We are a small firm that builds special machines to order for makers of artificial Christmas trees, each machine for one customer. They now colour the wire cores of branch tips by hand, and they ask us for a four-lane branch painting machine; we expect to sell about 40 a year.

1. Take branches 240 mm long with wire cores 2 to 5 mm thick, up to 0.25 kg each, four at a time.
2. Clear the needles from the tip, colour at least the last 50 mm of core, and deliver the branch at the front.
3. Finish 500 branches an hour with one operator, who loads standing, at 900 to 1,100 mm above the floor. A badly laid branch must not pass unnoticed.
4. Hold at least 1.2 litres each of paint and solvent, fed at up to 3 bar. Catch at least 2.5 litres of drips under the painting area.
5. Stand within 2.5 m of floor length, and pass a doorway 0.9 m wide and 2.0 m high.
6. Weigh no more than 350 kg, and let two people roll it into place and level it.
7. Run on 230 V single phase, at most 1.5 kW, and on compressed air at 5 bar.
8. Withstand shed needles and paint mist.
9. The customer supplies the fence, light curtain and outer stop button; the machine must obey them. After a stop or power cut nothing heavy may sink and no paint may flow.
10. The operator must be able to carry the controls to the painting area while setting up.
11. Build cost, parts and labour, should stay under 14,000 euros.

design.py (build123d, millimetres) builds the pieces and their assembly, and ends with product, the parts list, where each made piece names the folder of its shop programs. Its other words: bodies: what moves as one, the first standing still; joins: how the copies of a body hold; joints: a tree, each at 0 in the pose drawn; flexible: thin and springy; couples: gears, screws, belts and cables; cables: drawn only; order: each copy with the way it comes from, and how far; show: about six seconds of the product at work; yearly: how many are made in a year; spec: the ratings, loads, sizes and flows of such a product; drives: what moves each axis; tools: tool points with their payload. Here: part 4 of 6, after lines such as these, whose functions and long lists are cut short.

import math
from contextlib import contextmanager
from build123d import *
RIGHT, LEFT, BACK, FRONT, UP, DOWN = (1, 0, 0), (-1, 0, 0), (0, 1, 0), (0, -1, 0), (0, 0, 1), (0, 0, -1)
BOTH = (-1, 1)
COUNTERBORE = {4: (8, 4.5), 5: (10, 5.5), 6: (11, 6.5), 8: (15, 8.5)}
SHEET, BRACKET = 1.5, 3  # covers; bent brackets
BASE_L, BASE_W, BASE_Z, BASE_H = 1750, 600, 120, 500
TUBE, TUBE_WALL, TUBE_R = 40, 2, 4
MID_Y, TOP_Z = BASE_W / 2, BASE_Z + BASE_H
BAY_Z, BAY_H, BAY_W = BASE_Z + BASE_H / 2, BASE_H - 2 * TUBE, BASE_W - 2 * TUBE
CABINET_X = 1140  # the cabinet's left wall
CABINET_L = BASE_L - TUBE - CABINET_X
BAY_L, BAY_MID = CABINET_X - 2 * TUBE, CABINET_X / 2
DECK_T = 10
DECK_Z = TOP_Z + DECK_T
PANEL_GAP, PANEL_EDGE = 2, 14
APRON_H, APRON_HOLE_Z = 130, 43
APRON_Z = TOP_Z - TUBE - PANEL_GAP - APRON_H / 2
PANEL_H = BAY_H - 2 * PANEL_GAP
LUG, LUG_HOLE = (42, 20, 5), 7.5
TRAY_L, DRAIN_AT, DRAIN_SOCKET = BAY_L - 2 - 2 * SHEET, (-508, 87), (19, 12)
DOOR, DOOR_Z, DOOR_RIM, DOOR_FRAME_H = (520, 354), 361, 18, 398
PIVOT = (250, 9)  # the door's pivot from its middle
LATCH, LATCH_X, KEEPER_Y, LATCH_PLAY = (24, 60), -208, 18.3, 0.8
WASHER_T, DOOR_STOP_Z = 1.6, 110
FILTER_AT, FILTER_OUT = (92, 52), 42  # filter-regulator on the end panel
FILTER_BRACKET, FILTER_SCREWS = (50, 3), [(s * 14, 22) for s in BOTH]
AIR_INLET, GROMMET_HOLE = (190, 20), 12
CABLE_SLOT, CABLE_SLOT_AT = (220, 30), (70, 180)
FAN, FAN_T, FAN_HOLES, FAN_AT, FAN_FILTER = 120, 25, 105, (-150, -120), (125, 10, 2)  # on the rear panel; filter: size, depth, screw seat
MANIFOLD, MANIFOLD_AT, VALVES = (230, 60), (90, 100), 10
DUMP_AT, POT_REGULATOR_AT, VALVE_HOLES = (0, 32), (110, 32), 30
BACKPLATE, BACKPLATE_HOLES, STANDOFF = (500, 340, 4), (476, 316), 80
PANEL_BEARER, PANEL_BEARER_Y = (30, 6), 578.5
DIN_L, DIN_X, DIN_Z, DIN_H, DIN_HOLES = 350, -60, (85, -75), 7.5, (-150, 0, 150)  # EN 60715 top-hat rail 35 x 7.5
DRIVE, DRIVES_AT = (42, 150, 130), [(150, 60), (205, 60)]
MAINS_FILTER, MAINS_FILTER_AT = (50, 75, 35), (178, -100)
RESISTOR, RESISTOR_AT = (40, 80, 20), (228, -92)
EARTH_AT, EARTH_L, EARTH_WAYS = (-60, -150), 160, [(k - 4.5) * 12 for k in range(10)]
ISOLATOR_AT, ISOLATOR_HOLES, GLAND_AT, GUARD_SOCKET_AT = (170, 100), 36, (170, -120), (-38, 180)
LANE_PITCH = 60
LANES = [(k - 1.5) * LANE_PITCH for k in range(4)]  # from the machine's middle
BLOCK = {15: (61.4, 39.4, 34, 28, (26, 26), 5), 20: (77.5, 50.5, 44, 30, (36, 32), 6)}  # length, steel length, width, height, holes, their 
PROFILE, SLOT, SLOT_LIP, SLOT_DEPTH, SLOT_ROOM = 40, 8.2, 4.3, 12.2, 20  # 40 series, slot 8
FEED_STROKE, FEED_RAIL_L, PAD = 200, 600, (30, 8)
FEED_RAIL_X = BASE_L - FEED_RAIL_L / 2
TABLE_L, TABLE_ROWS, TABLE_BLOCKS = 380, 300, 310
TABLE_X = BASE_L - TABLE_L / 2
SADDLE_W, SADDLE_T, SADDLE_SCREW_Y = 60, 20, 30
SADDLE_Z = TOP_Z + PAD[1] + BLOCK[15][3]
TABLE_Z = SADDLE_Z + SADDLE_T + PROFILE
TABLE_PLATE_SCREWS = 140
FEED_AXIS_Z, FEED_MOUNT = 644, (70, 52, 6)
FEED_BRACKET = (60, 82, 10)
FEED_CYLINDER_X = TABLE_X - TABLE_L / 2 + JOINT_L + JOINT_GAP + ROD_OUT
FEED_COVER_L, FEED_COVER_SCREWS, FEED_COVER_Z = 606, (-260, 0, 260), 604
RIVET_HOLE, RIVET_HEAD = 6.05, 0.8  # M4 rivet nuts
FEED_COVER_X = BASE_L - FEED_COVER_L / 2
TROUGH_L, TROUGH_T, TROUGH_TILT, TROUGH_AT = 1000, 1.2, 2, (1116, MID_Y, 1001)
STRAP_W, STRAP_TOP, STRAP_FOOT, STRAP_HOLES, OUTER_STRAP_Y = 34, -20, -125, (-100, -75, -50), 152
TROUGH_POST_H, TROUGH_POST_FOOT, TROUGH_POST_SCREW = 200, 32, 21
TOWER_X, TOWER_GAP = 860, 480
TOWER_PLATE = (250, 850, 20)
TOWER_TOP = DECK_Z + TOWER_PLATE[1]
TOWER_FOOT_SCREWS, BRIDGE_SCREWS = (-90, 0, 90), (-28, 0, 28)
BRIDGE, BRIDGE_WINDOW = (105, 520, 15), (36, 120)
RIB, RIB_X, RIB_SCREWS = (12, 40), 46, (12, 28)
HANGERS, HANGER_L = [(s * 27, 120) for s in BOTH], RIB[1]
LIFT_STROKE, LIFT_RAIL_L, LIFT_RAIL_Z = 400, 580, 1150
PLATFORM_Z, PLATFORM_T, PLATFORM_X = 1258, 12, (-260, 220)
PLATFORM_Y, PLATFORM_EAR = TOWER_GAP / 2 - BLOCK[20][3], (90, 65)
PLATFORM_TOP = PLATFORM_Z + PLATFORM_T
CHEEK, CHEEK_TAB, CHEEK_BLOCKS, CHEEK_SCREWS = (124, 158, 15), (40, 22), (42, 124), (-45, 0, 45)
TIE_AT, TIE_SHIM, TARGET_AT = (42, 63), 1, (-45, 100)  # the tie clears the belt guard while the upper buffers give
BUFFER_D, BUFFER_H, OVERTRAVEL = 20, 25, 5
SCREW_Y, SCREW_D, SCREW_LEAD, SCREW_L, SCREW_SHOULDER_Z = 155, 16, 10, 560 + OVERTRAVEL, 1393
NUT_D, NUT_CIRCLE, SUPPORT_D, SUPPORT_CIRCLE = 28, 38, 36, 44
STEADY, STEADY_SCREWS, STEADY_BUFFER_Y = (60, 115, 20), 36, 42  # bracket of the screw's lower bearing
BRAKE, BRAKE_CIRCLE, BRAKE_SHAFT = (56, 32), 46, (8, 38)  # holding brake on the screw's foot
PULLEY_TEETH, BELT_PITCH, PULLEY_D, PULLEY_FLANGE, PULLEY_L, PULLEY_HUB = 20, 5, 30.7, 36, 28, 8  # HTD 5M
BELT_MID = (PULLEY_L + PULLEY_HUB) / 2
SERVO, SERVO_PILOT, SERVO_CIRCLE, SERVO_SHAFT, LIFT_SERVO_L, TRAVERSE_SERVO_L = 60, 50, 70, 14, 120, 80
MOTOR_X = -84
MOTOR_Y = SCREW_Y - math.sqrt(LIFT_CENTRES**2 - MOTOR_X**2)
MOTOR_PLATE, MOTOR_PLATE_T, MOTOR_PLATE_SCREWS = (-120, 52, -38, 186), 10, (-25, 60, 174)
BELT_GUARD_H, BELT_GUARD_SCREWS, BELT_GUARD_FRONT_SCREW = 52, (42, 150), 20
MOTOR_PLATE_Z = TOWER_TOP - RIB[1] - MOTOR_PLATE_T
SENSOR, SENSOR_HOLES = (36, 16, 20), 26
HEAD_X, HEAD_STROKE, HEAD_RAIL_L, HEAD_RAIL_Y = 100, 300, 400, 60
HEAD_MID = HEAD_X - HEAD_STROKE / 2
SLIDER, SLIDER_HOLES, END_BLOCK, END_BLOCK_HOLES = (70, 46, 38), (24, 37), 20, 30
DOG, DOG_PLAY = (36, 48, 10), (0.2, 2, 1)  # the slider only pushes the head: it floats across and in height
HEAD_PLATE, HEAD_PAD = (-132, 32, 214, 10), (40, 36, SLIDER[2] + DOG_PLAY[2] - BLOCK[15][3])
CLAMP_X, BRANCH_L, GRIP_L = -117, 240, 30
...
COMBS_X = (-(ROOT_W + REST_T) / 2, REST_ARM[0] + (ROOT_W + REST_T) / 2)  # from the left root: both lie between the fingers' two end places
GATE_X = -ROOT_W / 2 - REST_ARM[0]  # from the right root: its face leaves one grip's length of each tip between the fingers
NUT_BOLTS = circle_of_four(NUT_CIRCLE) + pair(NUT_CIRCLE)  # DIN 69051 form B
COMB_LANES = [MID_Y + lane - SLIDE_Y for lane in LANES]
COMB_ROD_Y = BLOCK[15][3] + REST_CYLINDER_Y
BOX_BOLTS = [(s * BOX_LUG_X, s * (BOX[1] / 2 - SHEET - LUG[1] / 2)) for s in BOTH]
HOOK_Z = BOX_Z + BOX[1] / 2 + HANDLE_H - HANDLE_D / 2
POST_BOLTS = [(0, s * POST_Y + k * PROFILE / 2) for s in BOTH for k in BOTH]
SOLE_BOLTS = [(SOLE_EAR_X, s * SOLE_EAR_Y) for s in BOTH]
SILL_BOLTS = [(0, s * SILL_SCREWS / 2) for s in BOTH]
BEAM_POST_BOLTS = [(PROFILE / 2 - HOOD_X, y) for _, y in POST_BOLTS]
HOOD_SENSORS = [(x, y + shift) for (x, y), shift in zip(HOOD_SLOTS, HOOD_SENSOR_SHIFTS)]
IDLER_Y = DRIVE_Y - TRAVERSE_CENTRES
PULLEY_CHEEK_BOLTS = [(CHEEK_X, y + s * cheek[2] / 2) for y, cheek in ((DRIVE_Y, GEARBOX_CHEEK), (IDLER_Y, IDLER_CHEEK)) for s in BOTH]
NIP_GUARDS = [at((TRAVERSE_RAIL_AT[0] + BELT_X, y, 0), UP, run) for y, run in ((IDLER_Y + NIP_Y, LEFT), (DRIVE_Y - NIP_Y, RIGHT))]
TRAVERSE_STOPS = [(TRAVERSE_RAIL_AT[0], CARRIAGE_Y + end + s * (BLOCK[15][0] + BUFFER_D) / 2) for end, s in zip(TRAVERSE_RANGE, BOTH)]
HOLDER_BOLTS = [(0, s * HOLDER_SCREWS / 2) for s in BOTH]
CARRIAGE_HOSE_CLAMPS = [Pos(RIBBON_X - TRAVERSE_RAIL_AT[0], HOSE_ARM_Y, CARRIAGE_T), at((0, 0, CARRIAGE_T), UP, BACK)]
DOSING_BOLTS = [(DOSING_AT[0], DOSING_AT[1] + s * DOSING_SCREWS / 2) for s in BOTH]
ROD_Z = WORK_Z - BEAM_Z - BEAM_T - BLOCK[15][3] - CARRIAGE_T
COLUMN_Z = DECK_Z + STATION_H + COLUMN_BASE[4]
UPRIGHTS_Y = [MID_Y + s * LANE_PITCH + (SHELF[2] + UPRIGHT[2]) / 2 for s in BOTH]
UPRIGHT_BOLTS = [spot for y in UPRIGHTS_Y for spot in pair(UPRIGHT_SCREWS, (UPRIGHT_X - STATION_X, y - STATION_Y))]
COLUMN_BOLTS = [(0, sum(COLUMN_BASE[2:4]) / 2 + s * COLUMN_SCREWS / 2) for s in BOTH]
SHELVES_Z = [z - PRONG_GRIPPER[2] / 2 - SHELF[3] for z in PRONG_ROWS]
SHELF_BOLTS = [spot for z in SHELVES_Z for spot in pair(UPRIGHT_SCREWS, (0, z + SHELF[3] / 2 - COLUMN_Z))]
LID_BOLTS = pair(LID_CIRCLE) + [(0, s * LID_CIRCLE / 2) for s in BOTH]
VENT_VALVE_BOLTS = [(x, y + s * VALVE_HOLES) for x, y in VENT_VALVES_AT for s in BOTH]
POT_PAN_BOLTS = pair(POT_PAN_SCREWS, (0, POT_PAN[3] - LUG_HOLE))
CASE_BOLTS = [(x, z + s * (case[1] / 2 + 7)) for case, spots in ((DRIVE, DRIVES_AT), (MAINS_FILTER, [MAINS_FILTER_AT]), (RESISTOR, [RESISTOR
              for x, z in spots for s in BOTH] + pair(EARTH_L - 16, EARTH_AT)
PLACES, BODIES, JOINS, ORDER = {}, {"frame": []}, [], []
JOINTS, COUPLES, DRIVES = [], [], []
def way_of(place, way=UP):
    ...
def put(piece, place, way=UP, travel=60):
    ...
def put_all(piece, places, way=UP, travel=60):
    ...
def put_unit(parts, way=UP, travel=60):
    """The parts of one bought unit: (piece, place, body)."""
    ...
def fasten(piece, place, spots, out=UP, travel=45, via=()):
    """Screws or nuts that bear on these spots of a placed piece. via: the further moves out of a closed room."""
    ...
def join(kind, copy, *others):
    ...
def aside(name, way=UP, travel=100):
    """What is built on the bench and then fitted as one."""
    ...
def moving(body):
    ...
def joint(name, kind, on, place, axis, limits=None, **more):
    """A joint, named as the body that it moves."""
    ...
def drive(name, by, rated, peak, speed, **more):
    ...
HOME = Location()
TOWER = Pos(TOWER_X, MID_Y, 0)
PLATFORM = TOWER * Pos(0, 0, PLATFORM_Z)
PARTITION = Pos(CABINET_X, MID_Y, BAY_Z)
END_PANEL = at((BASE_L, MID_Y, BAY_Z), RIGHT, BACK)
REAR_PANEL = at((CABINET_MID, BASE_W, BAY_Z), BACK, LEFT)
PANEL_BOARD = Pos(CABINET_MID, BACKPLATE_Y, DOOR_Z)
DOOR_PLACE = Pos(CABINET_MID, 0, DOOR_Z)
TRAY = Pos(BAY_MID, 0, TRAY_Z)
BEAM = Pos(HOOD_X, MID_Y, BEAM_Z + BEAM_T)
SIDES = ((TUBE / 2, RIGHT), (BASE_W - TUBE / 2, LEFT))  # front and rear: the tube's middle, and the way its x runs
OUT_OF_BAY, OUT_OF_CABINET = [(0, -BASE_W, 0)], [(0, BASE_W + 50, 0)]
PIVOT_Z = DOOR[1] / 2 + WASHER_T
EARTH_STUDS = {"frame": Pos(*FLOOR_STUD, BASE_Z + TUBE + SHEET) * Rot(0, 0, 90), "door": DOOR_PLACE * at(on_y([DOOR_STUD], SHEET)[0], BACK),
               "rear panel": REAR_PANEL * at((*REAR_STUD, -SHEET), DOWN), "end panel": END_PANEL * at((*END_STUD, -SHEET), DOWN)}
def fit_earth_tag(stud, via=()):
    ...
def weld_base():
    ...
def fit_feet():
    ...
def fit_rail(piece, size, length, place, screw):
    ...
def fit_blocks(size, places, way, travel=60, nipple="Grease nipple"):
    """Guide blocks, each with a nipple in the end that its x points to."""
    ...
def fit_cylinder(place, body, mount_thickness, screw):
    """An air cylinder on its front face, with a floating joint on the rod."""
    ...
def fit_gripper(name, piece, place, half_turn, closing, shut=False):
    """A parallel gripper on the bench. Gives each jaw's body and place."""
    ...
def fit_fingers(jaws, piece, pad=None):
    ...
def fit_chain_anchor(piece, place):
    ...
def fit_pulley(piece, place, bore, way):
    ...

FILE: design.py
def build_tower():
    thick, screw = TOWER_PLATE[2], TOWER * Pos(0, SCREW_Y, SCREW_SHOULDER_Z)
    plates = {s: TOWER * Pos(0, s * TOWER_GAP / 2, DECK_Z) for s in BOTH}
    fit_chain_anchor("Rear chain anchor", Pos(CHAIN_GUIDE_X - CHAIN_GUIDE[3] / 2 - ANCHOR_BACK, MID_Y + CHAIN_POST_AT[1], REAR_CHAIN_END_Z - ANCHOR_SCREW_Z))
    for dowel in put_all("Dowel", [Pos(spot) for spot in on_z(TOWER_PINS, TOP_Z)]):
        join("press", dowel, "Deck-1")
    for s, piece in zip(BOTH, ("Front tower plate", "Rear tower plate")):
        put(piece, plates[s])
        fasten("Cap screw M8x25", plates[s], [(x, s * thick / 2, -DECK_T) for x in TOWER_FOOT_SCREWS], DOWN)
        fit_rail("Lift rail", 20, LIFT_RAIL_L, plates[s] * at((0, 0, LIFT_RAIL_Z - DECK_Z), (0, -s, 0), UP), "Cap screw M5x20")
    for spot in LIFT_SENSORS_AT:
        put("Proximity switch", plates[1] * at((spot[0], 0, spot[1]), FRONT), FRONT)
        fasten("Cap screw M4x25", plates[1], on_y(pair(SENSOR_HOLES, spot), thick), BACK)
    with aside("lift carriage", UP, 700), moving("lift"):
        put("Platform", PLATFORM)
        cheeks = {s: PLATFORM * Pos(0, s * (PLATFORM_Y - CHEEK[2] / 2), PLATFORM_T) for s in BOTH}
        put_all("Lift cheek", cheeks.values())
        fasten("Cap screw M6x16", PLATFORM, on_z(CHEEK_BOLTS, COUNTERBORE[6][1]), DOWN)
        put("Lift tie", cheeks[-1] * at((TIE_AT[0], CHEEK[2] / 2, TIE_AT[1]), BACK, UP), RIGHT)
        put_all("Tie shim", [cheeks[1] * at(spot, FRONT) for spot in on_y(TIE_BOLTS, -CHEEK[2] / 2)], RIGHT)  # picked to suit the sawn length
        for s, cheek in cheeks.items():
            out, face = (0, s, 0), s * CHEEK[2] / 2
            fasten("Cap screw M8x30", cheek, on_y(TIE_BOLTS, face), out)
            fit_blocks(20, [cheek * at((0, face + s * BLOCK[20][3], z), (0, -s, 0), end) for z, end in zip(CHEEK_BLOCKS, (DOWN, UP))], out, nipple="Grease nipple M6")
            fasten("Cap screw M5x20", cheek, on_y(CHEEK_BLOCK_BOLTS, -face), (0, -s, 0))
            fasten("Buffer", cheek, [(0, 0, CHEEK[1] + CHEEK_TAB[1])])
        fasten("Cap screw M8x12", cheeks[1], on_y([TARGET_AT], CHEEK[2] / 2), BACK)
        nut, spindle = put_unit([("Ball nut", PLATFORM * Pos(0, SCREW_Y, 0)), ("Ball screw", screw, "lift screw")], DOWN, 220)
        fasten("Cap screw M5x20", PLATFORM, [(x, SCREW_Y + y, -10) for x, y in NUT_BOLTS], DOWN)
        with moving("lift screw"):
            driven = fit_pulley("Pulley 12", screw, 12, UP)
    steady = TOWER * Pos(0, SCREW_Y, STEADY_Z)
    with aside("screw steady", DOWN, 60):
        put("Screw steady", steady)
        seat = steady * Pos(0, 0, STEADY[2] - 8)
        _, inner = put_unit([("Bearing outer ring", seat), ("Bearing inner ring", seat, "lift screw")])
        fasten("Buffer", steady, [(0, STEADY_BUFFER_Y, STEADY[2])])
    join("press", inner, spindle)
    with moving("lift screw"):
        join("snap", put("Circlip", seat * Pos(0, 0, -1.05), DOWN), spindle)
    fasten("Cap screw M6x25", plates[1], on_y(STEADY_BOLTS, thick - COUNTERBORE[6][1]), BACK)
    put_unit([("Screw brake", steady), ("Screw brake disc", steady, "lift screw")], DOWN)  # 1 N m against 0.4 from the carriage: it holds without the belt
    fasten("Cap screw M4x40", steady, on_z(circle_of_four(BRAKE_CIRCLE), -BRAKE[1]), DOWN)
    plate = TOWER * Pos(0, 0, MOTOR_PLATE_Z)
    motor = plate * at((MOTOR_X, MOTOR_Y, MOTOR_PLATE_T), DOWN, LEFT)
    with aside("lift drive", UP, 150):
        put("Motor plate", plate)
        put_all("Bridge rib", [TOWER * Pos(s * RIB_X, 0, TOWER_TOP) for s in BOTH])
        fasten("Hanger", plate, on_z(HANGERS, MOTOR_PLATE_T))
        fasten("Cap screw M6x20", plate, on_z(MOTOR_PLATE_BOLTS + HANGERS, 0), DOWN)
        servo = put_unit([("Lift servo", motor), ("Lift servo rotor", motor, "lift rotor")])
        fasten("Cap screw M4x25", motor, on_z(circle_of_four(SERVO_CIRCLE), -7), DOWN, 150)
        fasten("Washer M4", motor, on_z(circle_of_four(SERVO_CIRCLE), MOTOR_PLATE_T))
        fasten("Locking nut M4", motor, on_z(circle_of_four(SERVO_CIRCLE), MOTOR_PLATE_T + 0.8))
        with moving("lift rotor"):
            driver = fit_pulley("Pulley 14", motor * Pos(0, 0, MOTOR_PLATE_Z + MOTOR_PLATE_T - SCREW_SHOULDER_Z - 2 * BELT_MID), SERVO_SHAFT, DOWN)
    for s in BOTH:
        fasten("Cap screw M6x25", plates[s], on_y(RIB_BOLTS, s * (thick - COUNTERBORE[6][1])), (0, s, 0))
    belt = put("Lift belt", screw * at((0, 0, BELT_MID), UP, (MOTOR_X, MOTOR_Y - SCREW_Y, 0)), "threaded")  # over the journal, through the support's bore
    support = plate * Pos(0, SCREW_Y, MOTOR_PLATE_T)
    put_unit([("Screw support", support), ("Support inner rings", support, "lift screw")])
    fasten("Cap screw M4x20", support, on_z(circle_of_four(SUPPORT_CIRCLE), 10))
    with moving("lift screw"):
        fasten("Lock nut", support, [(0, 0, 11)])
    for piece, x, s in zip(("Belt guard", "Belt guard side"), MOTOR_PLATE[:2], BOTH):
        put(piece, plate, (s, 0, 0), 200)
        fasten("Button screw M4x8", plate, [(x + s * SHEET, y, MOTOR_PLATE_T / 2) for y in BELT_GUARD_SCREWS], (s, 0, 0))
    fasten("Button screw M4x8", plate, [(BELT_GUARD_FRONT_SCREW, MOTOR_PLATE[2] - SHEET, MOTOR_PLATE_T / 2)], FRONT)
    bridge = TOWER * Pos(0, 0, TOWER_TOP)
    put("Bridge", bridge)
    fasten("Cap screw M8x20", bridge, on_z(BRIDGE_BOLTS, BRIDGE[2] - COUNTERBORE[8][1]))
    fasten("Cap screw M6x20", bridge, on_z(HANGERS, BRIDGE[2] - COUNTERBORE[6][1]))
    joint("lift", "slide", "frame", PLATFORM, UP, (-LIFT_STROKE - OVERTRAVEL, OVERTRAVEL))  # from buffer to buffer
    joint("lift screw", "hinge", "frame", screw, UP)
    joint("lift rotor", "hinge", "frame", motor, UP)
    COUPLES.append({"follows": "lift screw", "drive": "lift", "ratio": -360 / SCREW_LEAD, "between": [spindle, nut], "unit": True})
    COUPLES.append({"follows": "lift rotor", "drive": "lift screw", "between": [driver, driven], "belt": belt})
    drive("lift", servo, 700, 2100, 400, brake=True)  # 1.27 N m, 3.8 at peak, on a 10 mm lead at 88 %


def build_head():
    for s in BOTH:
        with moving("lift"):
            fit_rail("Transfer rail", 15, HEAD_RAIL_L, PLATFORM * at((HEAD_MID, s * HEAD_RAIL_Y, 0), DOWN), "Cap screw M4x20")
    with moving("lift"):
        cylinder = put_unit([("Rodless cylinder", PLATFORM * Pos(HEAD_MID, 0, 0)), ("Rodless slider", PLATFORM * Pos(HEAD_X, 0, 0), "transfer")], DOWN)
        fasten("Cap screw M5x20", PLATFORM, on_z(RODLESS_BOLTS, PLATFORM_T))
        fasten("Push-in fitting G8", PLATFORM * Pos(HEAD_MID, 0, 0), RODLESS_PORTS, BACK, 12)
    dog = PLATFORM * Pos(HEAD_X, 0, -SLIDER[2])
    plate = dog * Pos(0, 0, -DOG_PLAY[2] - HEAD_PLATE[3])
    with moving("transfer"):
        fit_blocks(15, [PLATFORM * at((HEAD_X, s * HEAD_RAIL_Y, 0), DOWN) for s in BOTH], RIGHT, 120)
        put_all("Head pad", [plate * Pos(0, s * HEAD_RAIL_Y, HEAD_PLATE[3]) for s in BOTH], DOWN)
        put("Slider dog", dog, DOWN)
        fasten("Cap screw M4x16", dog, on_z(grid(*SLIDER_HOLES), -DOG[2]), DOWN)
        with aside("transfer head", DOWN):
            put("Head plate", plate)
            for k, lane in enumerate(LANES, 1):
                with aside(f"lane clamp {k}", DOWN):
                    fit_fingers(fit_gripper(f"clamp {k}", "Gripper", plate * at((CLAMP_X, lane, 0), DOWN, LEFT), Rot(0, 0, 180), FRONT), "Clamp finger")
            fasten("Cap screw M4x12", plate, on_z(CLAMP_BOLTS, HEAD_PLATE[3] - COUNTERBORE[4][1]))
        fasten("Cap screw M4x25", plate, on_z(HEAD_BLOCK_BOLTS, 0), DOWN)
    joint("transfer", "slide", "lift", plate, RIGHT, (-HEAD_STROKE, 0))  # it runs only while the reed switches report both rests down
    drive("transfer", cylinder, 245, 295, 300)  # 25 bore at 5 and 6 bar


def fit_chain(piece, place, via=()):
    put(piece, place)
    spots = [(-CHAIN_SCREW_OUT, s * CHAIN_SCREWS / 2) for s in BOTH]
    fasten("Button screw M4x12", place, on_z(spots, 4))
    fasten("Locking nut M4", place, on_z(spots, -BRACKET), DOWN, via=via)


def fit_combs(root):
    """Both combs ride on one slide, so that the branches stay level."""
    left, right = [root * Pos(x, 0, 0) for x in COMBS_X]
    put("Rest comb", left, LEFT)
    fasten("Cap screw M5x40", left, on_x(COMB_BOLTS, -REST_T / 2), LEFT)
    put("Rest comb", right, RIGHT)
    fasten("Cap screw M5x20", right, on_x(COMB_BOLTS, REST_T / 2), RIGHT)
    put_all("Lane sensor", [right * Pos(0, y, COMB_UNDER) for y in COMB_LANES], DOWN)


def fit_gate(root):
    """Each wire core butts on the steel face of a sensor, flush with the gate, which halts the cycle if the tip falls short."""
    gate = root * Pos(GATE_X, 0, 0)
    fasten("Cap screw M5x30", root, on_x(COMB_BOLTS, ROOT_W / 2), RIGHT)
    put("Tip gate", gate, LEFT)
    fasten("Cap screw M5x30", gate, on_x(COMB_BOLTS, -GATE[0]), LEFT)
    put_all("Tip sensor", [gate * at((-GATE[0], y, GATE_CORE_Z), RIGHT) for y in COMB_LANES], LEFT)


def build_rest(side, name, fit_tooling):
    stand = PLATFORM * Pos(side * REST_X, -PLATFORM_Y, 0)
    slide = Pos(TOWER_X + side * REST_X, SLIDE_Y, SLIDE_Z)
    root = slide * Pos(COMB_X, 0, 0)
    with moving("lift"):
        put("Rest stand", stand, DOWN)
        fasten("Cap screw M6x25", PLATFORM, on_z(STAND_BOLTS[side], PLATFORM_T))
        put("Rest foot", stand * Pos(0, REST_T, REST_FOOT_Z), DOWN)
        fasten("Cap screw M5x20", stand, on_y(pair(REST_FOOT_SCREWS, (0, REST_FOOT_Z + REST_T / 2)), 0), FRONT)
        fit_blocks(15, [stand * at((0, -BLOCK[15][3], z), BACK, end) for z, end in zip(STAND_BLOCKS, (UP, DOWN))], FRONT)
        fasten("Cap screw M4x12", stand, on_y(STAND_BLOCK_BOLTS, REST_T - COUNTERBORE[4][1]), BACK)
        cylinder = fit_cylinder(stand * at((COMB_X, REST_CYLINDER_Y, REST_FOOT_Z + REST_T), DOWN, RIGHT), name, REST_T, "Cap screw M6x25")
    with moving(name):
        with aside(name + " slide", [(0, 0, -420), (side * 300, 0, 0)]):
            put("Rest slide", slide)
            fit_rail("Rest rail", 15, REST_RAIL_L, slide * at((0, 0, REST_RAIL_Z), BACK, UP), "Cap screw M4x20")
            put("Rest root", root, BACK)
            fasten("Cap screw M5x20", root, [(0, -REST_T, z) for z in COMB_SCREWS], FRONT)
            put("Rest arm", root * Pos(-side * (ROOT_W + REST_ARM[0]) / 2, 0, 0), (-side, 0, 0))
            fit_tooling(root)
        fasten("Cap screw M8x40", root, [(0, COMB_ROD_Y, 0)], DOWN)
        cap = slide * Pos(0, -REST_T, SLIDE_H)
        put("Chain bracket", cap)
        fasten("Button screw M5x12", cap, on_z(pair(CHAIN_SCREWS, (0, REST_T / 2)), BRACKET))
        fit_chain("Front cable chain", cap * at((0, CHAIN_CAP_Y, BRACKET), UP, FRONT), [(8, 0, 0), (0, BASE_W, 0)])
    joint(name, "slide", "lift", stand, UP, (-REST_STROKE, 0))  # the controller lowers it only in the lift's upper 240, where it clears the deck
    drive(name, cylinder, 345, 415, 300)  # 32 bore, rod side, at 5 and 6 bar


def fit_rear_chain():
    post = PLATFORM * Pos(*CHAIN_POST_AT, PLATFORM_T)
    with moving("lift"):
        put("Chain post", post)
        fasten("Button screw M6x12", post, on_z(CHAIN_POST_BOLTS, BRACKET))
        fit_chain("Rear cable chain", post * Pos(0, 0, CHAIN_POST[3]))


def build_prong_column():
    beam = Pos(STATION_X, STATION_Y, DECK_Z + STATION_H)
    with aside("station beam"):
        put("Station bar", beam)
        for s in BOTH:
            put("Station side", beam * Pos(s * STATION_SIDE_X, 0, -STATION_H), (s, 0, 0))
            fasten("Button screw M5x20", beam, [(s * (STATION_BAR[0] / 2 + STATION_T), y, -STATION_BAR[1] / 2) for y in STATION_SCREWS], (s, 0, 0))
    fasten("Cap screw M4x16", HOME, on_z(STATION_BOLTS, TOP_Z), DOWN, 90, OUT_OF_BAY)
    with aside("prong column"):
        put("Column base", beam)
        put_all("Upright", [Pos(UPRIGHT_X, y, COLUMN_Z) for y in UPRIGHTS_Y])
        fasten("Cap screw M6x16", beam, on_z(UPRIGHT_BOLTS, COUNTERBORE[6][1]), DOWN)
    fasten("Cap screw M6x25", beam, on_z(COLUMN_BOLTS, COLUMN_BASE[4]))
    for s, where, upright in zip(BOTH, ("front", "rear"), PLACES["Upright"]):
        shelves = [Pos(PRONG_X, MID_Y + s * LANE_PITCH, z) for z in SHELVES_Z]
        with aside(where + " prong stack", RIGHT, 200):
            put("Shelf pillar", shelves[0] * Pos(PILLAR_X, 0, SHELF[3]))
            for shelf, row, out in zip(shelves, ("lower", "upper"), (DOWN, UP)):
                name, gripper = f"{row} {where} prongs", shelf * Pos(0, 0, SHELF[3] + PRONG_GRIPPER[2] / 2)
                put("Prong shelf", shelf, out)
                fasten("Cap screw M4x16", shelf, on_z(pair(PILLAR_SCREWS, (PILLAR_X, 0)), SHELF[3] * (out == UP)), out)
                with aside(name, UP, 130):
                    for body, jaw in fit_gripper(name, "Prong gripper", gripper, Rot(180, 0, 0), BACK):
                        holder, (thick, *ends, low, high) = jaw * Pos(PRONG_JAW_OUT, 0, 0), PRONG_HOLDER
                        with moving(body), aside(body + " blades", way_of(jaw)):
                            put("Prong holder", holder)
                            for k, y in zip(BOTH, ends):
                                put("Prong", holder * Pos(0, y + k * PRONG_T / 2, 0), RIGHT)
                                fasten("Cap screw M3x8", holder, [(x, y + k * PRONG_T, (low + high) / 2) for x in PRONG_SCREWS], (0, k, 0))
                        with moving(body):
                            fasten("Cap screw M3x20", holder, [(thick, y, (low + high) / 2) for y in PRONG_JAW_SCREWS], RIGHT)
                fasten("Cap screw M4x25", gripper, on_z(PRONG_GRIPPER_HOLES, PRONG_GRIPPER[2] / 2 - 8))
        fasten("Cap screw M4x20", upright, on_y(SHELF_BOLTS, UPRIGHT[2] / 2), BACK)


def fit_slot_nuts(places, way, travel):
    """They slide in from the profile's end, the farthest first."""
    for place in sorted(places, key=lambda p: p.position.dot(Vector(way))):
        put("Slot nut", place, way, travel)


def fit_nip_guard(place):
    put("Nip guard", place, way_of(place, RIGHT))
    fasten("Cap screw M4x16", place, [(x, 0, COUNTERBORE[4][1] - BEAM_T) for x in NIP_SCREWS], DOWN)


def fit_hose_clamp(place):
    put("Hose clamp", place)
    fasten("Cap screw M3x12", place, on_z(pair(HOSE_CLAMP_SCREWS), HOSE_CLAMP[2]))


def build_traverse():
    sole, panel = Pos(PROFILE / 2, MID_Y, DECK_Z), Pos(0, MID_Y, DECK_Z + SOLE_T + POST_H / 2)
    with aside("station portal"):
        put("Sole plate", sole)
        with aside("sill"):
            put("Sill", sole * at((0, -SILL_L / 2, SOLE_T + PROFILE / 2), BACK))
            fit_slot_nuts([sole * at(spot, DOWN, BACK) for spot in on_z(SILL_BOLTS, SOLE_T)], BACK, SILL_L)
        fasten("Cap screw M6x16", sole, on_z(SILL_BOLTS, COUNTERBORE[6][1]), DOWN)
        put_all("Station post", [sole * at((0, s * POST_Y, SOLE_T), UP, BACK) for s in BOTH])
        fasten("Cap screw M8x20", sole, on_z(POST_BOLTS, COUNTERBORE[8][1]), DOWN)
        fit_slot_nuts([panel * at(spot, LEFT, UP) for spot in on_x(grid(*SIDE_PANEL_SCREWS), 0)], UP, POST_H)
    fasten("Cap screw M8x20", sole, on_z(SOLE_BOLTS, SOLE_T))
    fasten("Button screw M5x20", sole, on_z(grid(*SOLE_END_SCREWS), SOLE_T))
    put("Side panel", panel, LEFT)
    fasten("Button screw M6x12", panel, on_x(grid(*SIDE_PANEL_SCREWS), -SHEET), LEFT)
    with aside("traverse beam"):
        put("Traverse beam", BEAM)
        put("Gearbox cheek", BEAM * Pos(CHEEK_X, DRIVE_Y, 0))
        put("Idler cheek", BEAM * Pos(CHEEK_X, IDLER_Y, 0))
        fasten("Cap screw M4x16", BEAM, on_z(PULLEY_CHEEK_BOLTS, COUNTERBORE[4][1] - BEAM_T), DOWN)
    fasten("Cap screw M8x30", BEAM, on_z(BEAM_POST_BOLTS, 0))
    fit_rail("Traverse rail", 15, TRAVERSE_RAIL_L, BEAM * at((*TRAVERSE_RAIL_AT, 0), UP, BACK), "Cap screw M4x20")
    guide = BEAM * at((TRAVERSE_RAIL_AT[0], CARRIAGE_Y, 0), UP, BACK)
    with moving("traverse"):
        fit_blocks(15, [guide], BACK, 300, "Flush nipple")  # both its ends meet a buffer
    fasten("Buffer", BEAM, on_z(TRAVERSE_STOPS, 0))
    gearbox = BEAM * at((CHEEK_X - PULLEY_CHEEK_T / 2, DRIVE_Y, BELT_Z), RIGHT, BACK)
    motor = gearbox * at((GEARBOX_INPUT, 0, -SERVO / 2), LEFT, FRONT)  # its sockets look toward the hood's open side
    wheels = [BEAM * at((TRAVERSE_RAIL_AT[0] + BELT_X - BELT_MID, y, BELT_Z), RIGHT, BACK) for y in (DRIVE_Y, IDLER_Y)]
    with aside("traverse drive", LEFT):
        _, hub, output = put_unit([("Gearbox", gearbox), ("Gearbox input", motor, "traverse rotor"), ("Gearbox output", gearbox, "drive pulley")])
        servo = put_unit([("Traverse servo", motor), ("Traverse servo rotor", motor, "traverse rotor")], BACK)
        fasten("Cap screw M4x16", motor, on_z(circle_of_four(SERVO_CIRCLE), -7), DOWN, 100)
        with moving("drive pulley"):
            pulley = fit_pulley("Pulley 14", wheels[0], SERVO_SHAFT, RIGHT)
    fasten("Cap screw M4x16", gearbox, on_z(circle_of_four(SERVO_CIRCLE), PULLEY_CHEEK_T))
    _, idler = put_unit([("Idler stud", wheels[1]), ("Idler", wheels[1], "idler")], RIGHT, 25)
    fasten("Nut M8", BEAM, [(CHEEK_X - PULLEY_CHEEK_T / 2, IDLER_Y, BELT_Z)], LEFT)
    fit_nip_guard(BEAM * NIP_GUARDS[0])
    fasten("Cap screw M4x25", BEAM, [(CHEEK_X, IDLER_Y + 4 + 25, BELT_Z)], BACK)
    belt = put("Traverse belt", wheels[1] * Pos(0, 0, BELT_MID), "threaded")
    fit_nip_guard(BEAM * NIP_GUARDS[1])
    hose_guide = BEAM * Pos(RIBBON_X, HOSE_GUIDE_Y, 0)
    put("Hose guide", hose_guide)
    fasten("Button screw M4x8", hose_guide, on_z(HOSE_GUIDE_SCREWS, SHEET))
    fit_hose_clamp(BEAM * Pos(RIBBON_X, RIBBON_FIXED_Y, 0))
    carriage = BEAM * Pos(TRAVERSE_RAIL_AT[0], CARRIAGE_Y, BLOCK[15][3])
    holder = carriage * Pos(0, HOLDER_Y, CARRIAGE_T)
    rod = holder * Pos(-HOLDER[0] / 2, 0, ROD_Z)
    swivel = rod * Pos(SWIVEL_X, TOOL_ROD_FLAT[1] - TOOL_ROD_D / 2, 0)
    tongs = swivel * at((SWIVEL_REACH, TONGS_Y, TONGS_Z), RIGHT, DOWN)  # the jaws open sideways: nothing stays under the core
    with moving("traverse"):
        put("Carriage", carriage, RIGHT)
        fasten("Cap screw M4x10", carriage, on_z(grid(*BLOCK[15][4]), CARRIAGE_T))
        clamp = put("Belt clamp", carriage * Pos(BELT_X, CLAMP_Y, 0), [(0, 0, -5), (-120, 0, 0)])
        fasten("Cap screw M3x12", carriage, on_z(grid(*BELT_CLAMP_HOLES, (BELT_X, CLAMP_Y)), CARRIAGE_T))
        for place in CARRIAGE_HOSE_CLAMPS:
            fit_hose_clamp(carriage * place)
        put("Dosing valve", carriage * Pos(*DOSING_AT, CARRIAGE_T))
        fasten("Cap screw M3x16", carriage, on_z(DOSING_BOLTS, CARRIAGE_T + 10))
        put("Rod holder", holder)
        fasten("Cap screw M4x30", holder, on_z(HOLDER_BOLTS, HOLDER[2] - 6))
        put("Tool rod", rod, RIGHT)
        fasten("Set screw M6x8", holder, [(0, 0, ROD_Z + TOOL_ROD_D / 2 + 8)])
        with aside("paint tongs", RIGHT):
            jaws = fit_gripper("tongs", "Gripper", tongs, Rot(0, 0, 180), FRONT, shut=True)
            fit_fingers(jaws, "Tong finger", "Paint pad")
            for body, jaw in jaws:
                with moving(body):
                    put("Paint elbow", jaw * at((0, JAW_IN + TONG_BACK, TONG_PORT), BACK, DOWN), way_of(jaw, BACK))
            put("Splash guard", tongs * Pos(0, 0, GUARD_Z), RIGHT, 120)
            for s in BOTH:
                fasten("Set screw M4x5", tongs, [(s * (GRIPPER[0] / 2 + 5), 0, GUARD_Z + 6)], (s, 0, 0))
            put("Tool swivel", swivel, LEFT)
            fasten("Cap screw M4x10", tongs, [(0, s * GRIPPER_HOLES / 2, -SWIVEL_T) for s in BOTH], DOWN)
            sensor_arm = swivel * Pos(SWIVEL_REACH, TONGS_Y, 0)
            put("Sensor arm", sensor_arm)
            fasten("Button screw M4x8", sensor_arm, on_x(pair(GRIPPER_HOLES, (0, SENSOR_ARM_SCREW_Z)), -SWIVEL_T), LEFT)
            put("Lane sensor", sensor_arm * at((TONG_SENSOR_X, 0, SENSOR_ARM[2]), DOWN))  # no core, no paint: the cycle stops
        fasten("Swivel washer", swivel, [(0, -SWIVEL_T, 0)], FRONT)
        fasten("Cap screw M6x20", swivel, [(0, -SWIVEL_T - 3, 0)], FRONT)
    hood = Pos(HOOD_X, MID_Y, BEAM_Z)
    with aside("hood", UP, 120):
        put("Hood", hood)
        for spot in HOOD_SENSORS:
            put("Proximity switch", hood * at((*spot, HOOD[2] - SHEET), DOWN), DOWN)
            fasten("Button screw M4x8", hood, on_z(pair(SENSOR_HOLES, spot), HOOD[2]))
    for s in BOTH:
        fasten("Button screw M4x8", hood, on_y(pair(HOOD_SCREWS, (0, BEAM_T / 2)), s * HOOD[1] / 2), (0, s, 0))
    joint("traverse", "slide", "frame", guide, BACK, TRAVERSE_RANGE)
    joint("drive pulley", "hinge", "frame", wheels[0], RIGHT)
    joint("idler", "hinge", "frame", wheels[1], RIGHT)
    joint("traverse rotor", "hinge", "frame", motor, BACK)
    COUPLES.append({"follows": "drive pulley", "drive": "traverse", "ratio": 360 / (PULLEY_TEETH * BELT_PITCH), "between": [pulley, clamp], "belt": belt})
    COUPLES.append({"follows": "idler", "drive": "drive pulley", "between": [idler, pulley], "belt": belt})
    COUPLES.append({"follows": "traverse rotor", "drive": "drive pulley", "ratio": 3, "between": [hub, output], "unit": True})
    drive("traverse", servo, 110, 260, 500)  # 0.64 N m through 3:1 at 92 %; the drive's torque limit is set to spare the belt

def build_feed():
    for y, _ in SIDES:
        fit_rail("Feed rail", 15, FEED_RAIL_L, Pos(FEED_RAIL_X, y, TOP_Z + PAD[1]), "Cap screw M4x16")
    cylinder = fit_cylinder(at((FEED_CYLINDER_X, MID_Y, FEED_AXIS_Z), LEFT, UP), "feed", FEED_MOUNT[2], "Cap screw M6x16")
    saddles = [at((TABLE_X, y, SADDLE_Z), UP, run) for y, run in SIDES]
    rows_x = [TABLE_X + s * TABLE_ROWS / 2 for s in BOTH]
    bracket = Pos(TABLE_X - TABLE_L / 2, MID_Y, FEED_AXIS_Z)
    rack, tilt = Pos(TROUGH_AT) * Rot(0, TROUGH_TILT, 0), math.radians(TROUGH_TILT)
    straps = [(x, y, Rot(0, 0, 180 * (y == -OUTER_STRAP_Y))) for x in rows_x for y in (-OUTER_STRAP_Y, -LANE_PITCH, 0, LANE_PITCH, OUTER_STRAP_Y)]
    posts = [Pos(x, MID_Y + y, TABLE_Z) * turn * Pos(0, BRACKET / 2, 0) for x, y, turn in [(x - PROFILE / 2, y, turn) for x, y, turn in straps]]
    with moving("feed"):
        with aside("feed table", RIGHT, 420):
            put_all("Saddle", saddles)
            for saddle in saddles:
                fit_blocks(15, [Pos(saddle.position) * Pos(s * TABLE_BLOCKS / 2, 0, -BLOCK[15][3]) for s in BOTH], DOWN)
                fasten("Cap screw M4x20", saddle, on_z(SADDLE_BLOCK_BOLTS, SADDLE_T - COUNTERBORE[4][1]))
            put_all("Cross rail", [at((x, 0, TABLE_Z - PROFILE / 2), BACK) for x in rows_x])
            for saddle in saddles:
                put_all("Slot nut", [saddle * at(spot, DOWN, BACK) for spot in on_z(SADDLE_PROFILE_BOLTS, SADDLE_T)], way_of(saddle, FRONT), 80)
                fasten("Cap screw M6x30", saddle, on_z(SADDLE_PROFILE_BOLTS, 0), DOWN)
            put("Table plate", Pos(TABLE_X, MID_Y, TABLE_Z), UP, 80)
            for saddle in saddles:
                fasten("Button screw M4x8", saddle, on_y(pair(TABLE_PLATE_SCREWS, (0, SADDLE_T / 2)), -TUBE / 2 - SHEET), FRONT)
        fit_slot_nuts([bracket * at(spot, LEFT, BACK) for spot in on_x(FEED_BRACKET_BOLTS, 0)], FRONT, BASE_W)
        put("Feed bracket", bracket, LEFT)
        fasten("Cap screw M6x20", bracket, on_x(FEED_BRACKET_BOLTS, -FEED_BRACKET[2]), LEFT)
        fasten("Cap screw M8x20", bracket, [(-FEED_BRACKET[2], 0, 0)], LEFT)
        fit_slot_nuts([post * at((0, TROUGH_POST_SCREW, 0), UP, BACK) for post in posts], FRONT, BASE_W)
        hangs = [rack * Pos((post.position.X - TROUGH_AT[0] - STRAP_HOLES[0] * math.sin(tilt)) / math.cos(tilt), y, 0) * turn for post, (_, y, turn) in zip(posts, straps)]
        with aside("trough rack"):
            troughs = dict(zip(LANES, put_all("Trough", [rack * Pos(0, lane, 0) for lane in LANES])))
            for hang, (_, y, _) in zip(hangs, straps):  # TIG tacks
                strap = put("Outer strap" if abs(y) == OUTER_STRAP_Y else "Inner strap", hang, DOWN)
                join("weld", strap, *[trough for lane, trough in troughs.items() if abs(lane - y) < 1.1 * LANE_PITCH])
            for hang, post in zip(hangs, posts):
                put("Trough post", post, DOWN, 100)
                fasten("Washer M6", hang, [(0, 1.5 * BRACKET, STRAP_HOLES[0])], BACK, 20)
                fasten("Button screw M6x16", hang, [(0, 1.5 * BRACKET + WASHER_T, STRAP_HOLES[0])], BACK, 20)
                fasten("Locking nut M6", hang, [(0, -BRACKET / 2, STRAP_HOLES[0])], FRONT, 20)
        for post in posts:
            fasten("Button screw M6x12", post, [(0, TROUGH_POST_SCREW, BRACKET)])
    for y, run, tube in ((-RIVET_HEAD, RIGHT, "Front tube-1"), (BASE_W + RIVET_HEAD, LEFT, "Rear tube-1")):
        cover = at((FEED_COVER_X, y, FEED_COVER_Z), UP, run)
        for nut in fasten("Rivet nut", cover, [(x, RIVET_HEAD, 0) for x in FEED_COVER_SCREWS], FRONT):
            join("crimp", nut, tube)  # set with a rivet tool
        put("Feed cover", cover, way_of(cover, FRONT))
        fasten("Button screw M4x12", cover, [(x, -SHEET, 0) for x in FEED_COVER_SCREWS], FRONT)
    joint("feed", "slide", "frame", bracket, RIGHT, (-FEED_STROKE, 0))
    drive("feed", cylinder, 345, 415, 300)


def build_pots():
    pan_place = Pos(-LUG[2], MID_Y, POT_PAN_Z)
    with aside("pot pan", LEFT):
        catcher = put("Pot pan", pan_place)
        for s in BOTH:
            join("weld", put("Pan end", pan_place * Pos(0, s * (POT_PAN[1] + SHEET) / 2, 0), (0, s, 0)), catcher)  # TIG, all along
    fasten("Button screw M5x8", pan_place, on_x(POT_PAN_BOLTS, -SHEET), LEFT)
    shelf = Pos(-END_PLATE[2], MID_Y, POT_SHELF_Z)
    join("snap", put("Hose grommet", Pos(0, MID_Y, END_PLATE_Z) * at((-END_PLATE[2], *HOSE_HOLE_AT), LEFT), LEFT), "End plate-1")
    plate = put("Pot shelf", shelf, LEFT)
    fasten("Cap screw M8x20", shelf, [(END_PLATE[2], y, -POT_SHELF[2] / 2) for y in POT_SHELF_SCREWS], RIGHT, 110, OUT_OF_BAY)
    for s, name in zip(BOTH, ("paint pot", "solvent pot")):
        pot = shelf * Pos(POT_X, s * POT_Y, 0)
        lid = pot * Pos(0, 0, POT_FLANGE[1])
        with aside(name, UP, 320):
            tube = put("Pot tube", pot * Pos(0, 0, -POT_L))
            bottom, rim = put("Pot bottom", pot * Pos(0, 0, -POT_L), DOWN), put("Pot flange", pot)
            join("weld", tube, bottom, rim)  # TIG, all round
            fasten("Push-in fitting G8", pot, [(0, 0, -POT_L - POT_BOTTOM[2])], DOWN)
        join("rests", rim, plate)
        fasten("Set screw M8x25", pot, [(-POT_D / 2 - 25, 0, -POT_SHELF[2] / 2)], LEFT)
        put("Pot gasket", lid)
        put("Pot lid", lid)
        fasten("Cap screw M5x45", lid, on_z(LID_BOLTS, LID[1] - 9), UP, 60)
        fasten("Push-in fitting G8", lid, [(*POT_AIR_AT, LID[1])])
        fasten("Relief valve", lid, [(*RELIEF_AT, LID[1])])
        fasten("Level switch", lid, [(0, 0, LID[1])], UP, 280)
    put_all("Vent valve", [shelf * Pos(*spot) for spot in VENT_VALVES_AT])
    fasten("Button screw M4x10", shelf, on_z(VENT_VALVE_BOLTS, 3))
    valve = Pos(*PAINT_VALVE_AT, DECK_Z)
    put("Paint valve", valve)
    fasten("Button screw M4x8", valve, [(0, s * VALVE_HOLES, 3) for s in BOTH])


DIN_DEVICES = {  # rail, place along it, width, height, depth, terminals
    "Power supply": (0, -210, 40, 125, 113, 4), "PLC": (0, -90, 180, 90, 86, 24), "Safety relay": (0, (15, 38), 22.5, 100, 110, 4), "Relay block": (0, 82, 62, 80, 70, 8),
    "Breaker": (1, -210, 36, 85, 70, 2), "Contactor": (1, (-160, -110), 45, 78, 85, 4), "Terminal row": (1, 15, 180, 50, 45, 30)}


def build_cabinet():
    join("snap", put("Edge grommet", PARTITION * Pos(0, *CABLE_SLOT_AT), RIGHT), "Partition-1")
    fit_earth_tag("frame", OUT_OF_CABINET)
    for piece, spot in (("Valve manifold", MANIFOLD_AT), ("Dump valve", DUMP_AT), ("Pot regulator", POT_REGULATOR_AT)):
        put(piece, PARTITION * Pos(0, *spot), LEFT)
    fasten("Button screw M4x8", PARTITION, on_x(PARTITION_BOLTS, SHEET), RIGHT)
    board = PANEL_BOARD
    with aside("control panel", [(0, -80, 0), (BASE_W + 50, 0, 0)]):
        put("Backplate", board)
        rails = put_all("DIN rail", [board * Pos(DIN_X, 0, z) for z in DIN_Z], FRONT)
        fasten("Button screw M4x6", board, [(DIN_X + x, -1, z) for z in DIN_Z for x in DIN_HOLES], FRONT)
        put("Wire duct", board * Pos(DIN_X, 0, 0), FRONT)
        fasten("Button screw M4x6", board, [(DIN_X + x, -2, 0) for x in DIN_HOLES], FRONT)
        for piece, (x, z) in zip(("Lift servo drive", "Traverse servo drive", "Mains filter", "Braking resistor", "Earth bar"), (*DRIVES_AT, MAINS_FILTER_AT, RESISTOR_AT, EARTH_AT)):
            put(piece, board * Pos(x, 0, z), FRONT)
        fasten("Button screw M4x8", board, on_y(CASE_BOLTS, -3), FRONT)
        for piece, (rail, along, *_) in DIN_DEVICES.items():
            for x in along if isinstance(along, tuple) else (along,):
                join("snap", put(piece, board * Pos(x, -DIN_H, DIN_Z[rail]), FRONT), rails[rail])
        fasten("Standoff", board, on_y(grid(*BACKPLATE_HOLES), BACKPLATE[2]), BACK)
        fasten("Button screw M6x12", board, on_y(grid(*BACKPLATE_HOLES), 0), FRONT)
    fasten("Button screw M6x16", board, on_y(grid(*BACKPLATE_HOLES), BACKPLATE[2] + STANDOFF + PANEL_BEARER[1]), BACK)
    with aside("rear panel", BACK):
        join("weld", put("Rear panel", REAR_PANEL), put("Earth stud", EARTH_STUDS["rear panel"], FRONT))
        fit_earth_tag("rear panel")
        put("Isolator", REAR_PANEL * Pos(*ISOLATOR_AT, -SHEET), FRONT)
        fasten("Button screw M4x8", REAR_PANEL, on_z(pair(ISOLATOR_HOLES, ISOLATOR_AT), 0))
        put("Isolator knob", REAR_PANEL * Pos(*ISOLATOR_AT, -SHEET), BACK)
        fasten("Cable gland", REAR_PANEL, [(*GLAND_AT, 0)])
        fasten("Guard socket", REAR_PANEL, [(*GUARD_SOCKET_AT, 0)])
        fasten("Gland nut", REAR_PANEL, on_z([GLAND_AT, GUARD_SOCKET_AT], -SHEET), DOWN)
        put("Fan", REAR_PANEL * Pos(*FAN_AT, -SHEET) * Rot(0, 90, 0), FRONT)  # it blows filtered room air in, which leaves by the end panel's slots
        put("Fan filter", REAR_PANEL * Pos(*FAN_AT), BACK)
        fasten("Button screw M4x35", REAR_PANEL, on_z(FAN_BOLTS, FAN_FILTER[2]))
        fasten("Locking nut M4", REAR_PANEL, on_z(FAN_BOLTS, -SHEET - FAN_T), DOWN)
    fasten("Button screw M5x8", REAR_PANEL, on_z(panel_screws(CABINET_L - 2 * PANEL_GAP, PANEL_H), 0))
    bracket = Pos(BASE_L, MID_Y + FILTER_AT[0], BAY_Z + FILTER_AT[1])
    with aside("end panel", RIGHT):
        panel = join("weld", put("End panel", END_PANEL), put("Earth stud", EARTH_STUDS["end panel"], LEFT))
        fit_earth_tag("end panel")
        join("snap", put("Tube grommet", END_PANEL * Pos(*AIR_INLET), RIGHT), panel)
        put("Filter bracket", bracket, RIGHT)
        fasten("Button screw M4x10", bracket, on_x(FILTER_SCREWS, FILTER_BRACKET[1]), RIGHT)
        fasten("Nut M4", bracket, on_x(FILTER_SCREWS, -SHEET), LEFT)
        put("Filter regulator", bracket * Pos(FILTER_OUT, 0, 0), DOWN)
        fasten("Regulator nut", bracket, [(FILTER_OUT, 0, FILTER_BRACKET[1])], UP, 60)
        fasten("Push-in fitting G4", bracket, [(FILTER_OUT, 31, -32)], BACK)
    fasten("Button screw M5x8", END_PANEL, on_z(panel_screws(BAY_W - 2 * PANEL_GAP, PANEL_H), 0))


def hang_door():
    latch = DOOR_PLACE * Pos(LATCH_X, 0, 0)
    fasten("Pivot washer", DOOR_PLACE, [(*PIVOT, -PIVOT_Z)])  # the upper pivot keeps this much play
    with aside("cabinet door", FRONT), moving("door"):
        join("weld", put("Door", DOOR_PLACE), put("Earth stud", EARTH_STUDS["door"], BACK))
        fit_earth_tag("door")
        put_unit([("Latch", latch), ("Latch spindle", latch, "latch")], FRONT)
        fasten("Gland nut", latch, [(0, SHEET, 0)], BACK)
    for s in BOTH:
        fasten("Pivot screw", DOOR_PLACE, [(*PIVOT, s * PIVOT_Z)], (0, 0, -s), via=[(0, 100, 0), (-100, 0, 0), *OUT_OF_CABINET])
    with moving("latch"):
        put("Latch tongue", latch, [(0, 40, 0), (100, 0, 0), *OUT_OF_CABINET])
        fasten("Button screw M4x8", latch, [(0, 22.1, 0)], BACK, BASE_W)
    joint("door", "hinge", "frame", DOOR_PLACE * Pos(*PIVOT), UP, (0, 100), after={"latch": 90}, holds_by="hand")
    joint("latch", "hinge", "door", latch, BACK, (0, 90), holds_by=["Latch-1", "Latch spindle-1"])


def close_covers():
    with aside("drip tray", [(0, 0, DRAIN_SOCKET[1] + 2), (0, -700, 0)]):
        tray = put("Drip tray", TRAY)
        for s in BOTH:
            join("weld", put("Tray side", TRAY * Pos(s * (TRAY_L + SHEET) / 2, 0, 0), (s, 0, 0)), tray)  # TIG, all along
        join("weld", put("Drain socket", TRAY * at((*DRAIN_AT, 0), DOWN), DOWN), tray)
    fasten("Drain cock", TRAY, [(*DRAIN_AT, -DRAIN_SOCKET[1])], DOWN, 20, OUT_OF_BAY)
    fasten("Button screw M5x8", TRAY, TRAY_BOLTS, UP, 30, OUT_OF_BAY)
    for y, out, run in ((0, FRONT, RIGHT), (BASE_W, BACK, LEFT)):
        apron = at((BAY_MID, y, APRON_Z), out, run)
        put("Apron", apron, out)
        fasten("Button screw M5x8", apron, on_z(panel_screws(BAY_L - 2 * PANEL_GAP, APRON_H), 0))
    join("snap", put("Lead grommet", PLACES["Apron"][0] * Pos(0, APRON_HOLE_Z, 0), FRONT), "Apron-1")
    with aside("chute"):
        join("weld", put("Chute", Pos(CHUTE_AT)), put("Chute foot", Pos(CHUTE_AT), BACK))  # spot welds
    fasten("Button screw M6x12", HOME, on_z(pair(CHUTE_SCREWS, (CHUTE_AT[0], CHUTE_AT[1] + CHUTE_SCREW_Y)), DECK_Z + BRACKET))
    bars = [Pos(COVER_AT[0], COVER_AT[1] + COVER[2], z) for z in COVER_BARS_Z]
    for bar in bars:
        put("Cover bar", bar, RIGHT, 500)
        fasten("Cap screw M6x30", bar, on_y(pair(COVER_BAR_SCREWS, (TOWER_X - COVER_AT[0], 0)), -COVER_BAR[0]), FRONT)
    ledge = Pos(TOWER_X, COVER_AT[1] + COVER[2], LEDGE_Z)
    put("Cover ledge", ledge, FRONT)
    fasten("Cap screw M6x30", ledge, on_y(pair(COVER_BAR_SCREWS), -COVER_BAR[0]), FRONT)
    back, hook = Pos(COVER_AT[0], COVER_AT[1] - BOX_FOOT[1], BOX_Z), Pos(*COVER_AT[:2], HOOK_Z)
    box, front = back * Pos(0, -SHEET - BOX[2] / 2, 0), back * Pos(0, -SHEET - BOX[2], 0)
    with aside("tower cover", FRONT):
        put("Tower cover", Pos(COVER_AT))
        anchor = Pos(COVER_AT[0], COVER_AT[1] + CHAIN_BAR_Y, FRONT_CHAIN_END_Z)
        put("Chain bar", anchor, BACK, 80)
        for s in BOTH:
            fasten("Button screw M4x8", anchor, [(s * COVER[0] / 2, 0, k * COVER_SCREWS / 2) for k in BOTH], (s, 0, 0))
        for x, _ in pair(2 * REST_X, (TOWER_X - COVER_AT[0], 0)):
            fit_chain_anchor("Front chain anchor", anchor * at((x, CHAIN_BAR_T / 2 + ANCHOR_BACK, -ANCHOR_SCREW_Z), UP, FRONT))
        put("Hook", hook, FRONT)
        fasten("Button screw M4x8", hook, on_y(pair(HOOK_SCREWS, (0, HOOK_SCREW_Z)), -HOOK_T), FRONT)
        fasten("Nut M4", hook, on_y(pair(HOOK_SCREWS, (0, HOOK_SCREW_Z)), SHEET), BACK)
    for s in BOTH:
        fasten("Button screw M4x8", bars[0], [(s * COVER[0] / 2, -COVER_BAR[0] / 2, z - COVER_BARS_Z[0] + k * COVER_SCREWS / 2) for z in COVER_BARS_Z for k in BOTH], (s, 0, 0))
    fasten("Button screw M4x8", ledge, on_z(pair(LEDGE_SCREWS, (0, -COVER_BAR[0] / 2)), COVER_BAR[1] / 2 + SHEET))
    with aside("operator box", [(0, 0, 18), (0, -100, 0)]):
        shells = [put("Box bottom", box * Rot(180, 0, 0)), put("Box top", box)]
        join("weld", *shells)
        join("weld", put("Box front", front, FRONT), *shells)
        for shell, spot in zip(shells, on_y(BOX_BOLTS, -SHEET)):
            join("weld", put("Lug", back * at(spot, BACK), BACK), shell)
        put("Conduit", box * at((CONDUIT_X, 0, -BOX[1] / 2), DOWN), DOWN)
        join("weld", "Conduit-1", shells[0])
        join("snap", put("Tube grommet", box * Pos(CONDUIT_X, 0, SHEET - BOX[1] / 2), [(0, 0, 30), (0, 100, 0)]), shells[0])
        join("press", put("Conduit plug", box * at((CONDUIT_X, 0, -BOX[1] / 2 - CONDUIT_L), DOWN), DOWN), "Conduit-1")
        put("Handle", box * Pos(0, 0, BOX[1] / 2))
        fasten("Button screw M5x8", box, on_z(pair(HANDLE_W), BOX[1] / 2 - SHEET), DOWN)
        put("Touch screen", front * Pos(SCREEN_X, -SHEET, 0), FRONT)
        fasten("Nut M4", front, on_y(grid(*SCREEN_STUDS, (SCREEN_X, 0)), 0), BACK)
        for piece, z in zip(("Emergency stop", "Reset button", "Start button", "Stop button"), BUTTON_Z):
            fasten(piece, front, [(BUTTON_X, -SHEET, z)], FRONT)
        fasten("Button nut", front, [(BUTTON_X, 0, z) for z in BUTTON_Z], BACK)
        put("Box back", back, BACK)
        fasten("Button screw M5x8", back, on_y(BOX_BOLTS, 0), BACK)
        for foot in put_all("Box foot", [back * at(spot, FRONT) for spot in on_y(grid(*BOX_FEET), 0)], BACK):
            join("glue", foot, "Box back-1")
    join("rests", "Handle-1", "Hook-1")  # a pendant: it lifts off its hook and reaches the painting station


weld_base()
fit_feet()
build_tower()
build_head()
build_rest(-1, "left rest", fit_combs)
build_rest(1, "right rest", fit_gate)
fit_rear_chain()
build_pots()
build_prong_column()
build_traverse()
hang_door()
build_cabinet()
close_covers()
build_feed()


# ================================================================ Cables, air tubes and hoses

CABLES, SLOT_LEADS = [], []
POWER, SIGNAL, AIR, PAINT = "orange rubber", "grey rubber", "#b8c4d6 plastic", "white plastic"
CORES = (("brown plastic", -1), ("blue plastic", 1))
DUCT_Z, SLOT_Z, TOWER_LEADS_Y = DOOR_Z, BAY_Z + CABLE_SLOT_AT[1], MID_Y + TOWER_GAP / 2 - 6


def cable(diameter, finish, *route):
    """A run through these corners, each rounded; a body's name carries the corners after it."""
    body, corners = "frame", []
    for item in route:
        if isinstance(item, str):
            body = item
        else:
            corners.append((body, Vector(item)))
    through = []
    for k, ((body_a, a), (body_b, b)) in enumerate(zip(corners, corners[1:])):
        if b.X < CABINET_X < a.X and a.Z == SLOT_Z:
            SLOT_LEADS.append((a.Y, diameter))
        way, setback = (b - a).normalized(), min(4 * diameter, 0.48 * (b - a).length)
        through.append([body_a, tuple(a + way * setback * (k > 0)), tuple(way)])
        through.append([body_b, tuple(b - way * setback * (k < len(corners) - 2)), tuple(way)])
    CABLES.append({"d": diameter, "finish": finish, "through": through})


def terminal(device, x, y, outer=False):
    """A terminal of a rail device, on the side toward the duct or away from it."""
    rail, _, _, height, *_ = DIN_DEVICES[device]
    return (x, y, DUCT_Z + DIN_Z[rail] + height / 2 * (1 if bool(rail) != outer else -1))


def to_duct(device, x, y):
    return [terminal(device, x, y), (x, y, DUCT_Z)]


def leave_cabinet(start, lane):
    """Up from a device and out through the partition's slot."""
    return [start, (*start[:2], SLOT_Z), (1190, lane, SLOT_Z)]


def leave_valve(number, port):
    y, z = MID_Y + MANIFOLD_AT[0] + 19 * (number - 4.5), BAY_Z + MANIFOLD_AT[1] + 10 * port
    return [(CABINET_X - 48, y, z), (1055 + 6 * port, y, z)]


def over_loop(middle, radius, toward):
    """The corners round a chain's loop."""
    turns = [math.radians(22.5 + 45 * k) for k in range(4)]
    return [tuple(Vector(middle) + (Vector(UP) * math.sin(a) - Vector(toward) * math.cos(a)) * (radius / math.cos(math.pi / 8))) for a in turns]


def up_rear_chain(seat):
    """Through the deck and the rear chain down onto the platform; the seats lie in two rows of eight, the first six for thick tubes."""
    radius, short, _ = REAR_CHAIN
    across = (-8.4, -2.1, 4.2, -18, -13.7, 9.5, 13.8, 18.1)[seat // 2]
    x, y, row = TOWER_X + CHAIN_POST_AT[0] + radius, MID_Y + CHAIN_POST_AT[1] + across, radius + (6.4 if seat < 6 else 4.4) * (seat % 2 - 0.5)
    return [(1020 + row, y - 20, SLOT_Z), (1020 + row, y - 20, 660), (x + row, y, 760), "lift",
            *over_loop((x, y, PLATFORM_TOP + CHAIN_POST[3] + short), row, LEFT), (x - row, y, 1330 - row), (x - row, 490, 1330 - row)]


def up_tower(x):
    """Through the deck's window to the inner face of the rear tower plate."""
    return [(1000, 510, SLOT_Z), (x, 510, SLOT_Z), (x, 510, 660), (x, TOWER_LEADS_Y, 740)]


def up_to_station(seat):
    """Along under the deck and up through its window by the rear post."""
    x, y = 57 + 8.5 * (seat % 5), 448 + 9 * (seat // 5)
    return [(900, y, SLOT_Z - 9 * (seat % 5)), (x, y, SLOT_Z - 9 * (seat % 5)), (x, y, 720)]


def along_ribbon(seat):
    """Up through the beam's window, under the fixed clamp, round the rolling loop and under the clamp on the carriage's arm."""
    x, low = HOOD_X + RIBBON_X + (seat - 1.5) * RIBBON_D, BEAM_Z + BEAM_T + RIBBON_D / 2
    high, arm = low + BLOCK[15][3] + CARRIAGE_T, MID_Y + CARRIAGE_Y + HOSE_ARM_Y
    bight = arm + TRAVERSE_RANGE[0] / 2 - 25  # it rolls half as far as the carriage runs
    return [(x + 12, 434, 800), (x + 12, 434, low + 14), (x, 380, low), (x, MID_Y + RIBBON_FIXED_Y - 8, low), (x, bight, low + SHEET + 1), (x, bight, high),
            "traverse", (x, arm + 24 - 2 * seat, high)]


def across_carriage(seat):
    """Over the belt's lower run, which moves with it, under the second clamp and out along the tool rod."""
    y, z = MID_Y + CARRIAGE_Y + (1.5 - seat) * RIBBON_D, BEAM_Z + BEAM_T + BLOCK[15][3] + CARRIAGE_T + RIBBON_D / 2
    return [(56, y, z), (125, y, z), (190, y + 14, z)]
